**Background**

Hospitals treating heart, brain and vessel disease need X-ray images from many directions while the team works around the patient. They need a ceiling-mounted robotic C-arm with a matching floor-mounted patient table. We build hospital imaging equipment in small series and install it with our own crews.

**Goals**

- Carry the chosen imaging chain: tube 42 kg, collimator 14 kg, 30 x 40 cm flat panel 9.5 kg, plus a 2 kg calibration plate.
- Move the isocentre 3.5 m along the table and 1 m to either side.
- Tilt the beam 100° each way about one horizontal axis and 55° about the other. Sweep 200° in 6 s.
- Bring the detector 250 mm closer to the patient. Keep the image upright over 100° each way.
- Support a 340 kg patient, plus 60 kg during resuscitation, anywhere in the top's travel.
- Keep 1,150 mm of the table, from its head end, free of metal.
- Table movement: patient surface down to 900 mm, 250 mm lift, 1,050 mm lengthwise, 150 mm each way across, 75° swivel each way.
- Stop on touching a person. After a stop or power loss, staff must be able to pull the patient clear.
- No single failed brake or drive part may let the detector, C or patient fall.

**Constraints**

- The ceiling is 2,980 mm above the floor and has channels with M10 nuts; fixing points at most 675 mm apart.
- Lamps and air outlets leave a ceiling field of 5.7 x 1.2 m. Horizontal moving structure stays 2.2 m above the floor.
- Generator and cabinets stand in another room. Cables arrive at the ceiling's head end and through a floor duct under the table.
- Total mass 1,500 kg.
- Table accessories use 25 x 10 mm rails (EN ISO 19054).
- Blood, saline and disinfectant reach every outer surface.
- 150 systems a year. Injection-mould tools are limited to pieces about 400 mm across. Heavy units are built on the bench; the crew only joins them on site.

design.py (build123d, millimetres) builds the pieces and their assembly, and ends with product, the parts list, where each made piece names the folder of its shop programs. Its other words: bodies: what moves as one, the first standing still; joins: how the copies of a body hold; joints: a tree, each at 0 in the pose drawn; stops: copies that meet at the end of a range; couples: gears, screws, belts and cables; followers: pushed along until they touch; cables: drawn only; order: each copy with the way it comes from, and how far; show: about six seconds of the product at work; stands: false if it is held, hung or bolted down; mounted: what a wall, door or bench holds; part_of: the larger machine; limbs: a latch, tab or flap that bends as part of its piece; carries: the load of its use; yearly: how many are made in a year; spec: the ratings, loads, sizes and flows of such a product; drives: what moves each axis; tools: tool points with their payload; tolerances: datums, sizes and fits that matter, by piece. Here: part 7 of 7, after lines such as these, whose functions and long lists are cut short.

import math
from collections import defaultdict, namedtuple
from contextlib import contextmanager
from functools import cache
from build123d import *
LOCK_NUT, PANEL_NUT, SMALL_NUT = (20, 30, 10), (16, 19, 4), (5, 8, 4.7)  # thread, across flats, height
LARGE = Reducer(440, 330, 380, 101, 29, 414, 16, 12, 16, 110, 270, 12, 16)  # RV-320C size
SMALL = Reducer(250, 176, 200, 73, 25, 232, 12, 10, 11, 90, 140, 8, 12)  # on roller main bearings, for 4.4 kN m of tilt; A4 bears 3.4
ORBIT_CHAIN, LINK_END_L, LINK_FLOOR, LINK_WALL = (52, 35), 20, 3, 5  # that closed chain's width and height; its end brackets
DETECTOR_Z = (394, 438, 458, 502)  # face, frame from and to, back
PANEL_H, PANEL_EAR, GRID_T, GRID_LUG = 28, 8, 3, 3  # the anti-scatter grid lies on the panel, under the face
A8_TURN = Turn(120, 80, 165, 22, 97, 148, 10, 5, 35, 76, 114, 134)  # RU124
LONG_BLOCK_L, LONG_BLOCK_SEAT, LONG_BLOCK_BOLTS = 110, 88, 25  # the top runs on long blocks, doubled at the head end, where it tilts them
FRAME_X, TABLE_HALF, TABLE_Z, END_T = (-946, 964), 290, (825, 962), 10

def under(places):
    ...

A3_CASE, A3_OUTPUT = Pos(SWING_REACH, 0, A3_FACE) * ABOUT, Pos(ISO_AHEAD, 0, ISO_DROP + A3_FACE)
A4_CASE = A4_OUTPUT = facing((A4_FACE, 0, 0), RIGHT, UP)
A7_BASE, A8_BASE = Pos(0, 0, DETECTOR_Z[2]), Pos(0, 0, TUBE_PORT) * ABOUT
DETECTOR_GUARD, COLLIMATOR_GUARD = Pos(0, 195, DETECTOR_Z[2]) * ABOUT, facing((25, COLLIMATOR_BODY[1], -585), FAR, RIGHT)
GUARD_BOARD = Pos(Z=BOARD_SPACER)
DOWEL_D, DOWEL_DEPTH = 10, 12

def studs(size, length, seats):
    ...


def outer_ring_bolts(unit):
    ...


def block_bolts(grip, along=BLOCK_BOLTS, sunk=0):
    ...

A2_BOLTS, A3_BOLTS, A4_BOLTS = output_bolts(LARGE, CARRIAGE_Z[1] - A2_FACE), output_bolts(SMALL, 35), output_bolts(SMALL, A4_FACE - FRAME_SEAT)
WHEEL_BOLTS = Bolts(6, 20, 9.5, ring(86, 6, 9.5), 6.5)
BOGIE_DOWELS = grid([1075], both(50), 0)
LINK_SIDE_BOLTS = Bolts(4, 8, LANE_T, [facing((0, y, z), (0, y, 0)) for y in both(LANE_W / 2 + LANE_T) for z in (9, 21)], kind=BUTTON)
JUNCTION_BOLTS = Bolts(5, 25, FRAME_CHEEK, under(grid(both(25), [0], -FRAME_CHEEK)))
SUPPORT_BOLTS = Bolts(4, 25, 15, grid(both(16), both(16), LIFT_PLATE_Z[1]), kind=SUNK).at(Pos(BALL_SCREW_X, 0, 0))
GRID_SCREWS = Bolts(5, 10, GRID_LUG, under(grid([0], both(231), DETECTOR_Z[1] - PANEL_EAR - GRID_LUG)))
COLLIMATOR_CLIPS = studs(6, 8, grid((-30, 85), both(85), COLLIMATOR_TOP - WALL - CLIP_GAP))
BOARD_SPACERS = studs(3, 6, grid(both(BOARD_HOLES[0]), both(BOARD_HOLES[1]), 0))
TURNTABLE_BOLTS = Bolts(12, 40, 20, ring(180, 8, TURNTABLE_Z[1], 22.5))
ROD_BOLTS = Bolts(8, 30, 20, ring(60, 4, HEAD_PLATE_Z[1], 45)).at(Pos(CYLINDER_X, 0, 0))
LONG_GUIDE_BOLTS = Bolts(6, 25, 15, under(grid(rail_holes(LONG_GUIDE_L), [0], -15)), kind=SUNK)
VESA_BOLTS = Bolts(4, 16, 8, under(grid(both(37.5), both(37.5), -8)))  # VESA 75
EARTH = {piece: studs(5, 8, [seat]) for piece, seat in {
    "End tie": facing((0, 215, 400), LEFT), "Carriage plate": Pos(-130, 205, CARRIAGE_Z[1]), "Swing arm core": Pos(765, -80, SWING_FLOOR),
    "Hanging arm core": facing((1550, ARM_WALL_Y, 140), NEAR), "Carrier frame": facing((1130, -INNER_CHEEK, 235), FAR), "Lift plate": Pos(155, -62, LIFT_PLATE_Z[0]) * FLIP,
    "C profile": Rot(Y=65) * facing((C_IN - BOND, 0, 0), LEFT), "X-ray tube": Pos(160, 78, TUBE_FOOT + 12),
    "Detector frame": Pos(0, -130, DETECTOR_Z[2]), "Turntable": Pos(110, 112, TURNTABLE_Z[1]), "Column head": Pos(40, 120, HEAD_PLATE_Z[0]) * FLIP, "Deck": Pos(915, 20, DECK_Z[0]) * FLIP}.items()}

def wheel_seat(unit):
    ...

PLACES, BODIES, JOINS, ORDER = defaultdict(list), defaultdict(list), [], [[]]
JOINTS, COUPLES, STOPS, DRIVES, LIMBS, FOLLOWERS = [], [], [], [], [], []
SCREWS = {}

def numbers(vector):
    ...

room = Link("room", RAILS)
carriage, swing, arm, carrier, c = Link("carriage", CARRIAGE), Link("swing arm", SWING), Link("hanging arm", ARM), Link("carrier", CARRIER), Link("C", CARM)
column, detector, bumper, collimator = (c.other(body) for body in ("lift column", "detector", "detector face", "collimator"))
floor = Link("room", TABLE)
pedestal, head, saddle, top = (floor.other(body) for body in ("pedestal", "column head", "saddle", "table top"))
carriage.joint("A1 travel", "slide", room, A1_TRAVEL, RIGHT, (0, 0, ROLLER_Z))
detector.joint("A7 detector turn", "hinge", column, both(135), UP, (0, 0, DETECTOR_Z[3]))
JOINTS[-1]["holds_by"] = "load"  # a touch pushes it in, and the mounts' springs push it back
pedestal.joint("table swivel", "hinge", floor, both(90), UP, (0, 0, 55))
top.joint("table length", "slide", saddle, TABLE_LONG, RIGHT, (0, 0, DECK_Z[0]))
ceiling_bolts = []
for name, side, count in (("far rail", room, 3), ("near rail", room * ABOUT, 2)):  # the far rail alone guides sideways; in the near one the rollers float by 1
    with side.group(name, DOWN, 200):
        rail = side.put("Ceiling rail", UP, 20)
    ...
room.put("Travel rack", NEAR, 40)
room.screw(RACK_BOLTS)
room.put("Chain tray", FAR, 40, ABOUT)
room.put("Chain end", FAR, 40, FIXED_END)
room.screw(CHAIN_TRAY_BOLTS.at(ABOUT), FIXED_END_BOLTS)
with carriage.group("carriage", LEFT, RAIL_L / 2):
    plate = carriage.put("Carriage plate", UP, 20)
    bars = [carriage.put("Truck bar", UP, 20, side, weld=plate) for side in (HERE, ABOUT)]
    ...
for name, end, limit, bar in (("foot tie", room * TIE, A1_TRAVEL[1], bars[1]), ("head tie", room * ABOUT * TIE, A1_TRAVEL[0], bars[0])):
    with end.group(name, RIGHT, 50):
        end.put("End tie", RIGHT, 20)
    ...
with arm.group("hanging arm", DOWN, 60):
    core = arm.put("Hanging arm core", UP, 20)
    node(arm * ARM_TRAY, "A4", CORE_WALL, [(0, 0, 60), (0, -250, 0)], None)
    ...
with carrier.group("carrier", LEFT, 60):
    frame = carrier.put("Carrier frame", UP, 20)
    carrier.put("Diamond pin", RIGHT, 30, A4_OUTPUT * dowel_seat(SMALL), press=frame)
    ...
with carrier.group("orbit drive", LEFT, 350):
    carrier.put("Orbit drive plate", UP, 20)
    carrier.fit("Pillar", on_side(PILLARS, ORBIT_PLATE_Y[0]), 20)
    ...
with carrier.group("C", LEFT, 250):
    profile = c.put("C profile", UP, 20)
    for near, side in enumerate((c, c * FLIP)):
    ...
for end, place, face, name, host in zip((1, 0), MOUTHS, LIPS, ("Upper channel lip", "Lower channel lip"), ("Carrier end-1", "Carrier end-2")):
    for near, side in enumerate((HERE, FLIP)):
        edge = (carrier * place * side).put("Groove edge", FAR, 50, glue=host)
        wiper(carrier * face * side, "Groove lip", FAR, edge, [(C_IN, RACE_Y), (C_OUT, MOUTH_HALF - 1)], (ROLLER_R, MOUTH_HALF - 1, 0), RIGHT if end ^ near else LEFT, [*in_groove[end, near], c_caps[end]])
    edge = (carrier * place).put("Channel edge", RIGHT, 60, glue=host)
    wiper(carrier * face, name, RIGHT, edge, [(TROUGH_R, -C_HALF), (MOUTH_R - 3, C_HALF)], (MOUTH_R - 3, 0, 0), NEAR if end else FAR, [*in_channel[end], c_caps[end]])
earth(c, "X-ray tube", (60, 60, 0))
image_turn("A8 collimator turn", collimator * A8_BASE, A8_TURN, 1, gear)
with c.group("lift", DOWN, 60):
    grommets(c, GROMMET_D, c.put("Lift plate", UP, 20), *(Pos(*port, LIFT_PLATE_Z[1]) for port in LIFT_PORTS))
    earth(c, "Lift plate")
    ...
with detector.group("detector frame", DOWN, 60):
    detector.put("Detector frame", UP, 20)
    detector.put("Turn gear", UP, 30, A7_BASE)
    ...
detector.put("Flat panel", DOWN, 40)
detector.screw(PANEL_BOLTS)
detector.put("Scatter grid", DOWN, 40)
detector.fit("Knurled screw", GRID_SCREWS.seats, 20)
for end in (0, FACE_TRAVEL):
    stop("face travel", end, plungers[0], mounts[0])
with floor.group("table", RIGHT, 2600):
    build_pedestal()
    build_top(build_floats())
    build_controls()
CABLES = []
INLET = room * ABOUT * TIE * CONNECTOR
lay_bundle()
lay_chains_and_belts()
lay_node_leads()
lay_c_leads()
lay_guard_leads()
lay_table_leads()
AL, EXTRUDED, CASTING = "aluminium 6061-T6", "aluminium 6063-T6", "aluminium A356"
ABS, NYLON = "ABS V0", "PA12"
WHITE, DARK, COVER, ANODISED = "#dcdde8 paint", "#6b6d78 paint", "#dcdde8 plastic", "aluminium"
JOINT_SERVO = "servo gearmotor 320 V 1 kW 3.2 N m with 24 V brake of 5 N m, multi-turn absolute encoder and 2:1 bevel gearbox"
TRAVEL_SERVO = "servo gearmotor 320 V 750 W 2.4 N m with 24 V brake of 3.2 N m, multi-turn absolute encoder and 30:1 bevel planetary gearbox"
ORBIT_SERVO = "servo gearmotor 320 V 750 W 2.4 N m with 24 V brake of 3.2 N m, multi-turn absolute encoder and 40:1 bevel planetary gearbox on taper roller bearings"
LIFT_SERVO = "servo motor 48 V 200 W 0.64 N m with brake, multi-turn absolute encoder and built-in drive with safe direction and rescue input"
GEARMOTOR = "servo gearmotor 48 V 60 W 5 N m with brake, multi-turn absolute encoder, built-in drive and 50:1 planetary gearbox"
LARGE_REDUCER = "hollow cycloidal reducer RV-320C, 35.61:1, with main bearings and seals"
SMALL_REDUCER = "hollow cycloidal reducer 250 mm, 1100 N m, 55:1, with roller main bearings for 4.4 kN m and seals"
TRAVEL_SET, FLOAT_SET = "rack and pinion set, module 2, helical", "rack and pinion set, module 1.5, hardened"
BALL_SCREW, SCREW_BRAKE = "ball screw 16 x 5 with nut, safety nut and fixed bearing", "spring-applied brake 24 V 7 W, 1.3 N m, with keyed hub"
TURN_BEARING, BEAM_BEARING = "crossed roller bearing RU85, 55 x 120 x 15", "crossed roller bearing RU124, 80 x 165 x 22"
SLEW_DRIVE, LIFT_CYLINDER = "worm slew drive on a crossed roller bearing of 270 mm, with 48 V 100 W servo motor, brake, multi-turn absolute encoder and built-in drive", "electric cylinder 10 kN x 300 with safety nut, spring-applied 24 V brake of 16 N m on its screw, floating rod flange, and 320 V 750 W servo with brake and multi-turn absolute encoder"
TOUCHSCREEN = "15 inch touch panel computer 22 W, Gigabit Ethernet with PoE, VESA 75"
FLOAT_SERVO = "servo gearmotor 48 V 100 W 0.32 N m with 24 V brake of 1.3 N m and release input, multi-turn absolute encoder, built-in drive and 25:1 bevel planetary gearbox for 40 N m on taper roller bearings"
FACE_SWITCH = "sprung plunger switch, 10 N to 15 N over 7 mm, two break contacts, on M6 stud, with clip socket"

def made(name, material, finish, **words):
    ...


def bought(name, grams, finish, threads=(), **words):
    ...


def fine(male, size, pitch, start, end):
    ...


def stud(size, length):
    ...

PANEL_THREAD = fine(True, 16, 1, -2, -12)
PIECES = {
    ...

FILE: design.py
    "Screen post": made("Screen post", AL, WHITE),
    "Screen link": made("Screen link", AL, WHITE),
    "Screen head": made("Screen head", NYLON, WHITE),
    "Dowel": {"bought": "ISO2338 10x24"},
    "Diamond pin": bought("diamond locating pin 10 x 24, hardened, head f7, shank m6", 12, "steel"),
    "Float buffer": bought("polyurethane buffer 20 x 30, 95 Shore A, 25 J in 8 mm, M6", 18, "black rubber", threads=stud(6, 8), material="rubber"),
    "Knurled screw": bought("knurled thumb screw M5 x 10, head 16", 14, "stainless steel", threads=stud(5, 10)),
    "Thrust washer": bought("polymer thrust washer 44 x 8.5 x 1", 2, "grey plastic"),
    "Disc spring": bought("disc spring 16 x 8.2 x 0.9, DIN 2093, 1 kN", 1, "blackened steel"),
    "Earth stud": bought("earth stud M5 with serrated washer, ring lug and nut", 8, "brass", threads=stud(5, 8)),
    "Weld stud": bought("weld stud M4 with ring lug and nut", 2, "zinc steel", material="mild steel S235"),
    "Bonding pin": bought("potential equalisation pin 6 (DIN 42801), for stud welding", 20, "nickel", material="stainless steel 304"),
    "Stop buffer": bought("polyurethane buffer 25 x 10, M6", 12, "black rubber", threads=stud(6, 8), material="rubber"),
    "Screw plug": bought("screw plug M8 with sealing ring", 6, "zinc steel", threads=stud(8, 8)),
    "Lip seal": bought("lip seal 58 x 72 x 8, NBR, DIN 3760", 18, "black rubber", material="rubber"),
    "Large O-ring": bought("O-ring 362 x 2, NBR", 4, "black rubber", material="rubber"),
    "Small O-ring": bought("O-ring 208 x 2, NBR", 2.5, "black rubber", material="rubber"),
    "Motor O-ring": bought("O-ring 50 x 2, NBR", 0.6, "black rubber", material="rubber"),
    "Nut M5": {"bought": "ISO4032 M5"},
    "Lock nut": bought("thin lock nut M20 x 1.5", 36, "zinc steel", threads=fine(False, 20, 1.5, 0, LOCK_NUT[2])),
    "Panel nut": bought("panel nut M16 x 1", 4, "brass", threads=fine(False, 16, 1, 0, PANEL_NUT[2])),
    "Grommet 13": bought("rubber grommet for a 13 mm hole", 3, "black rubber", material="rubber"),
    "Grommet 20": bought("rubber grommet for a 20 mm hole", 4, "black rubber", material="rubber"),
    "Grommet 24": bought("rubber grommet for a 24 mm hole", 5, "black rubber", material="rubber"),
    "Grommet 44": bought("slit rubber edge sleeve for a 44 mm hole", 6, "black rubber", material="rubber"),
    "Cable gland": bought("sealing grommet for six leads in a 20 mm hole, IP67", 5, "black rubber", material="rubber"),
    "Bundle clamp": bought("lined, hinged cable clamp 36 on M6 post", 60, "black plastic", threads=stud(6, 8)),
    "Proximity sensor": bought("capacitive proximity foil 160 x 24, with shield", 4, "black plastic"),
    "Safety edge": bought("safety contact edge 24 V, 8 x 24", 230, "#dcdde8 plastic", material="rubber"),
    "Groove edge": bought("safety contact edge 8 x 15 x 97 with corner plug", 12, "#dcdde8 rubber", material="rubber"),
    "Channel edge": bought("safety contact edge 24 V, 8 x 15 x 304", 38, "#dcdde8 rubber", material="rubber"),
    "Nose gasket": bought("self-adhesive silicone strip 3 x 1.2, 30 Shore A, 0.4 m", 2, "#dcdde8 rubber", material="silicone"),
    "Tail gasket": bought("self-adhesive silicone strip 3 x 1.2, 30 Shore A, 0.45 m", 2, "#dcdde8 rubber", material="silicone"),
    "Entrance window": bought("carbon sandwich X-ray window 304 x 404 x 3, 0.2 mm aluminium equivalent", 140, WHITE),
    "Exit window": bought("carbon sandwich X-ray window 120 x 152 x 3, 0.2 mm aluminium equivalent", 22, WHITE),
    "Face mount": bought(FACE_SWITCH, 24, "black plastic", threads=stud(6, 8)),
    "Face plunger": bought(FACE_SWITCH, 8, "black plastic"),
    "Panel clip 15": bought("panel clip M6, 15 high, 120 N, with bonding base", 9, "black plastic", threads=stud(6, 8)),
    "Panel clip 18": bought("panel clip M6, 18 high, 120 N, with bonding base", 11, "black plastic", threads=stud(6, 8)),
    "Panel clip 22": bought("panel clip M6, 22 high, 120 N, with bonding base", 13, "black plastic", threads=stud(6, 8)),
    "Panel clip 34": bought("panel clip M6, 34 high, 120 N, with bonding base", 19, "black plastic", threads=stud(6, 8)),
    "Panel clip 41": bought("panel clip M6, 41 high, 120 N, with bonding base", 22, "black plastic", threads=stud(6, 8)),
    "Spacer 14": bought("hexagon spacer M5 x 14, male and female", 9, "zinc steel", threads=stud(5, 8) + studs(5, 10, [Pos(Z=14)]).threads()),
    "Spacer 22": bought("hexagon spacer M5 x 22, male and female", 15, "zinc steel", threads=stud(5, 8) + studs(5, 10, [Pos(Z=22)]).threads()),
    "Spacer 25": bought("hexagon spacer M5 x 25, male and female", 17, "zinc steel", threads=stud(5, 8) + studs(5, 10, [Pos(Z=25)]).threads()),
    "Spacer 45": bought("hexagon spacer M5 x 45, male and female", 30, "zinc steel", threads=stud(5, 8) + studs(5, 10, [Pos(Z=45)]).threads()),
    "Spacer 55": bought("hexagon spacer M5 x 55, male and female", 36, "zinc steel", threads=stud(5, 8) + studs(5, 10, [Pos(Z=55)]).threads()),
    "Spacer 125": bought("hexagon spacer M5 x 125, male and female", 82, "zinc steel", threads=stud(5, 8) + studs(5, 10, [Pos(Z=125)]).threads()),
    "Board spacer": bought("hexagon spacer M3 x 10, male and female", 2, "brass", threads=stud(3, 6) + studs(3, 6, [GUARD_BOARD]).threads()),
    "Pot magnet": bought("neodymium pot magnet 20 x 6, 140 N, with M5 stud", 16, "steel", threads=stud(5, 14)),
    "Light ring": bought("LED light ring 24 V 8 W, 582 mm", 45, "white plastic"),
    "Combined roller": bought("combined bearing 62 mm on a 24 mm stud, M20 x 1.5, with adjustable axial roller", 880, "steel", threads=fine(True, 20, 1.5, -24, -36.5)),
    "Eccentric bush": bought("eccentric bush 24 x 32 with hexagon collar, throw 1", 95, "steel"),
    "Side roller": bought("polyamide-tyred track roller 50 x 14, on an eccentric M16 stud", 230, "steel", threads=stud(16, 15)),
    "Buffer": bought("rubber buffer 40 x 30, M8", 60, "black rubber", threads=stud(8, 10), material="rubber"),
    "Chain end": bought("energy chain 44 x 44, side-mounted, R 110, 2.4 m, to open: end bracket", 40, "black plastic"),
    "Orbit chain end": bought("closed energy chain 52 x 35, R 55, 1.8 m, with shelf, dividers and magnet links, to open: end bracket", 12, "black plastic", threads=LINK_SIDE_BOLTS.threads(LINK_WALL)),
    "Travel rack": bought(TRAVEL_SET, 17500, "steel"),
    "Travel pinion": bought(TRAVEL_SET, 520, "steel"),
    "Orbit pinion": bought("toothed pulley AT10, 40 teeth, 53 wide", 1750, "aluminium"),
    "Belt idler": bought("flanged idler 120 x 53 with ball bearings, on M16 stud", 1700, "aluminium", threads=stud(16, 15)),
    "Belt clamp": bought("end clamp for two open steel-cord belts AT10 x 25, a tensioning wedge for each", 380, "aluminium"),
    "Joint gearhead": bought(JOINT_SERVO, 1700, "aluminium"),
    "Joint gearhead shaft": bought(JOINT_SERVO, 180, "steel"),
    "Joint motor": bought(JOINT_SERVO, 3900, "black paint"),
    "Travel gearhead": bought(TRAVEL_SERVO, 3400, "aluminium"),
    "Travel gearhead shaft": bought(TRAVEL_SERVO, 380, "steel"),
    "Travel motor": bought(TRAVEL_SERVO, 3300, "black paint"),
    "Orbit gearhead": bought(ORBIT_SERVO, 3000, "aluminium"),
    "Orbit gearhead shaft": bought(ORBIT_SERVO, 420, "steel"),
    "Orbit motor": bought(ORBIT_SERVO, 3300, "black paint"),
    "Large reducer case": bought(LARGE_REDUCER, 38000, "blackened steel"),
    "Large reducer output": bought(LARGE_REDUCER, 39700, "steel", threads=A2_BOLTS.threads()),
    "Large reducer input": bought(LARGE_REDUCER, 1800, "steel", threads=WHEEL_BOLTS.at(wheel_seat(LARGE)).threads()),
    "Small reducer case": bought(SMALL_REDUCER, 10700, "blackened steel"),
    "Small reducer output": bought(SMALL_REDUCER, 10500, "steel", threads=A3_BOLTS.threads()),
    "Small reducer input": bought(SMALL_REDUCER, 1300, "steel", threads=WHEEL_BOLTS.at(wheel_seat(SMALL)).threads()),
    "Encoder ring": bought("magnetic absolute encoder ring 80 x 58", 140, "steel"),
    "Orbit scale": bought("magnetic absolute scale 10 x 1.5, self-adhesive", 150, "black plastic"),
    "Read head": bought("absolute encoder read head 5 V, BiSS-C", 25, "black plastic"),
    "Servo drive": bought("servo drive 320 V DC 10 A peak 20 A, with safe torque off and a safe brake output of 1 A", 320, "aluminium"),
    "Connector": bought("supply inlet 320 V DC 25 A, 48 V 15 A, 24 V 12 A, battery 24 V 2 A, CAN, stop and guard channels, three Gigabit Ethernet ports with PoE: modular connector, size 24B", 450, "grey paint"),
    "Junction box": bought("junction box with terminals and five fuses: 320 V 2 A, 48 V 6 A and 2 A, 25 V 4 A twice", 180, "grey plastic", threads=JUNCTION_BOLTS.threads()),
    "Converter": bought("isolated DC converter 320 V to 25 V 10 A, cooled through its base", 320, "aluminium", threads=JUNCTION_BOLTS.threads()),
    "Fuse box": bought("junction box with terminals and five fuses: 48 V 3 A twice, 24 V 1 A three times", 180, "grey plastic", threads=JUNCTION_BOLTS.threads()),
    "Depth camera": bought("depth camera 4 W, Gigabit Ethernet with PoE", 120, "black plastic"),
    "Hose": bought("smooth PVC cable hose 78 x 3", 1900, COVER, material="PVC"),
    "X-ray tube": bought("X-ray tube assembly 125 kV 100 kW, liquid cooled", 42000, "grey paint", threads=outer_ring_bolts(A8_TURN).at(A8_BASE).threads() + EARTH["X-ray tube"].threads()),
    "Collimator": bought("motorised X-ray collimator 24 V 60 W", 14000, "grey paint", threads=COLLIMATOR_CLIPS.threads() + BOARD_SPACERS.at(COLLIMATOR_GUARD).threads()),
    "Flat panel": bought("flat panel detector 30 x 40 cm, 24 V 40 W", 9500, "black plastic", threads=GRID_SCREWS.threads(PANEL_EAR)),
    "Scatter grid": bought("anti-scatter grid 340 x 440, 13:1, focused at 1050, carbon covered, with lugs", 1200, "black plastic"),
    "Keypad": bought("silicone rubber keypad, four keys, self-adhesive", 6, "grey plastic", material="silicone"),
    "Turn outer ring": bought(TURN_BEARING, 620, "steel"),
    "Turn inner ring": bought(TURN_BEARING, 380, "steel"),
    "Collimator outer ring": bought(BEAM_BEARING, 1600, "steel"),
    "Collimator inner ring": bought(BEAM_BEARING, 1000, "steel"),
    "Gearmotor": bought(GEARMOTOR, 850, "black paint"),
    "Gearmotor shaft": bought(GEARMOTOR, 55, "steel"),
    "Float gearmotor": bought(FLOAT_SERVO, 2300, "black paint"),
    "Float gearmotor shaft": bought(FLOAT_SERVO, 160, "steel"),
    "Lift motor": bought(LIFT_SERVO, 1350, "black paint"),
    "Lift motor shaft": bought(LIFT_SERVO, 55, "steel"),
    "Screw pulley": bought("toothed pulley HTD 3M, 50 teeth", 55, "aluminium"),
    "Motor pulley": bought("toothed pulley HTD 3M, 25 teeth, flanged", 12, "aluminium"),
    "Lift belt": bought("toothed belt HTD 540-3M-9", 14, "black rubber", material="rubber"),
    "Ball screw": bought(BALL_SCREW, 620, "steel"),
    "Screw support": bought(BALL_SCREW, 190, "blackened steel", threads=SUPPORT_BOLTS.threads()),
    "Ball nut": bought(BALL_SCREW, 520, "steel"),
    "Safety nut": bought(BALL_SCREW, 280, "brass"),
    "Screw brake": bought(SCREW_BRAKE, 210, "blackened steel"),
    "Screw brake hub": bought(SCREW_BRAKE, 50, "steel"),
    "End switch": bought("slotted optical limit switch 24 V", 5, "black plastic"),
    "Lift guide": bought("profile rail 25 x 388", 1240, "blackened steel"),
    "Column guide": bought("profile rail 25 x 526, for roller blocks", 1680, "blackened steel"),
    "Cross guide": bought("profile rail 25 x 530", 1680, "blackened steel"),
    "Length guide": bought("profile rail 25 x 1898, tapped from below", 6300, "steel", threads=LONG_GUIDE_BOLTS.threads()),
    "Guide block": bought("recirculating ball guide block 25", 510, "steel", threads=block_bolts(15).threads()),
    "Long guide block": bought("recirculating ball guide block 25, long, 64 kN and 840 N m static", 800, "steel", threads=block_bolts(15, LONG_BLOCK_BOLTS).threads()),
    "Roller block": bought("recirculating roller guide block 25, 60 kN static", 620, "steel", threads=block_bolts(15).threads()),
    "Cross rack": bought(FLOAT_SET, 420, "steel"),
    "Length rack": bought(FLOAT_SET, 4200, "steel"),
    "Float pinion": bought(FLOAT_SET, 75, "steel"),
    "Slew housing": bought(SLEW_DRIVE, 13000, "grey paint"),
    "Slew ring": bought(SLEW_DRIVE, 16000, "steel", threads=TURNTABLE_BOLTS.threads()),
    "Lift cylinder": bought(LIFT_CYLINDER, 16000, "aluminium"),
    "Lift rod": bought(LIFT_CYLINDER, 2600, "steel", threads=ROD_BOLTS.threads()),
    "Table top": bought("carbon sandwich table top 3220 x 500", 21000, WHITE),
    "Hook strip": bought("self-adhesive hook-and-loop tape 50 x 200", 8, "black plastic"),
    "Joystick": bought("Hall joystick 5 V, two axes and enable contact, keyed M16 x 1", 30, "#cfd0da plastic", threads=PANEL_THREAD),
    "Pan handle": bought("force-sensing pan handle 5 V, two axes and enable contact, keyed M16 x 1", 90, "#cfd0da plastic", threads=PANEL_THREAD),
    "Stop button": bought("emergency stop button, two break contacts, M16 x 1", 35, "#d8241c plastic", threads=PANEL_THREAD),
    "Stop guard": bought("two-sided guard for a 16 mm stop button", 12, "#cfd0da plastic"),
    "Release button": bought("push button 24 V 3 A, two make contacts, flush, M16 x 1", 20, "yellow plastic", threads=PANEL_THREAD),
    "Touchscreen": bought(TOUCHSCREEN, 1350, WHITE, threads=VESA_BOLTS.threads()),
    "Screen glass": bought(TOUCHSCREEN, 240, "black glass"),
    **SCREWS,
}
PIECES["Ceiling bolt"]["hosted"] = True  # into the channel nuts of the ceiling


def pin_places(zone, *seats):
    """The locating pins' holes under these seats, reamed through a jig's bushes."""
    return {"features": [{"at": numbers((seat * Pos(Z=-DOWEL_DEPTH / 2)).position), "size": "H7", "position": zone} for seat in seats]}


product = {
    "name": "Ceiling-mounted robotic angiography C-arm with patient table",
    "yearly": 150,
    "pieces": PIECES,
    "bodies": dict(BODIES),
    "joins": JOINS,
    "joints": JOINTS,
    "couples": COUPLES,
    "stops": STOPS,
    "limbs": LIMBS,
    "followers": FOLLOWERS,
    "drives": DRIVES,
    "tools": [
        {"on": "Flat panel-1", "at": detector.point((0, 0, DETECTOR_Z[1] - PANEL_H)), "payload_kg": 2},  # a calibration plate
        {"on": "Table top-1", "at": top.point((-1100, 0, TABLE_Z[1])), "payload_kg": 340},
    ],
    "tolerances": {
        "Hanging arm core": pin_places(0.025, A3_OUTPUT * Pos(X=SMALL.out_pcd / 2)),
        "Carrier frame": pin_places(0.08, A4_OUTPUT * Pos(X=SMALL.out_pcd / 2)),
        "Roller bogie": pin_places(0.025, *under(BOGIE_DOWELS)),
    },
    "cables": CABLES,
    "order": ORDER[0],
    "show": [
        {"move": {"A5 orbit": -45, "A4 propeller": -20, "table lift": -40}, "seconds": 1.5},
        {"move": {"A1 travel": 120, "A2 swing": -12, "A3 turn": 12, "A6 lift": 100, "table length": -120, "table cross": 40, "table swivel": 2}, "seconds": 1.2},
        {"move": {"A7 detector turn": 135, "A8 collimator turn": 135}, "seconds": 1},
        {"move": {"A5 orbit": -20, "A6 lift": 0, "A7 detector turn": 0, "A8 collimator turn": 0, "table swivel": 0}, "seconds": 1.2},
        {"move": {"A1 travel": 0, "A2 swing": 0, "A3 turn": 0, "A4 propeller": 0, "A5 orbit": 0, "table lift": 0, "table length": 0, "table cross": 0}, "seconds": 1.6},
    ],
    "carries": [{"on": ["Table top-1"], "newtons": 3920}],  # a patient of 340 kg, and 60 kg in resuscitation
    "stands": False,
    "mounted": ["Ceiling rail-1", "Ceiling rail-2", "Base plate-1", *ceiling_bolts],  # the base plate's four floor anchors are the installer's
    "part_of": "angiography room",  # a whole machine, whose rails are bolted to the building
    "spec": {"grams": 1500000},
}
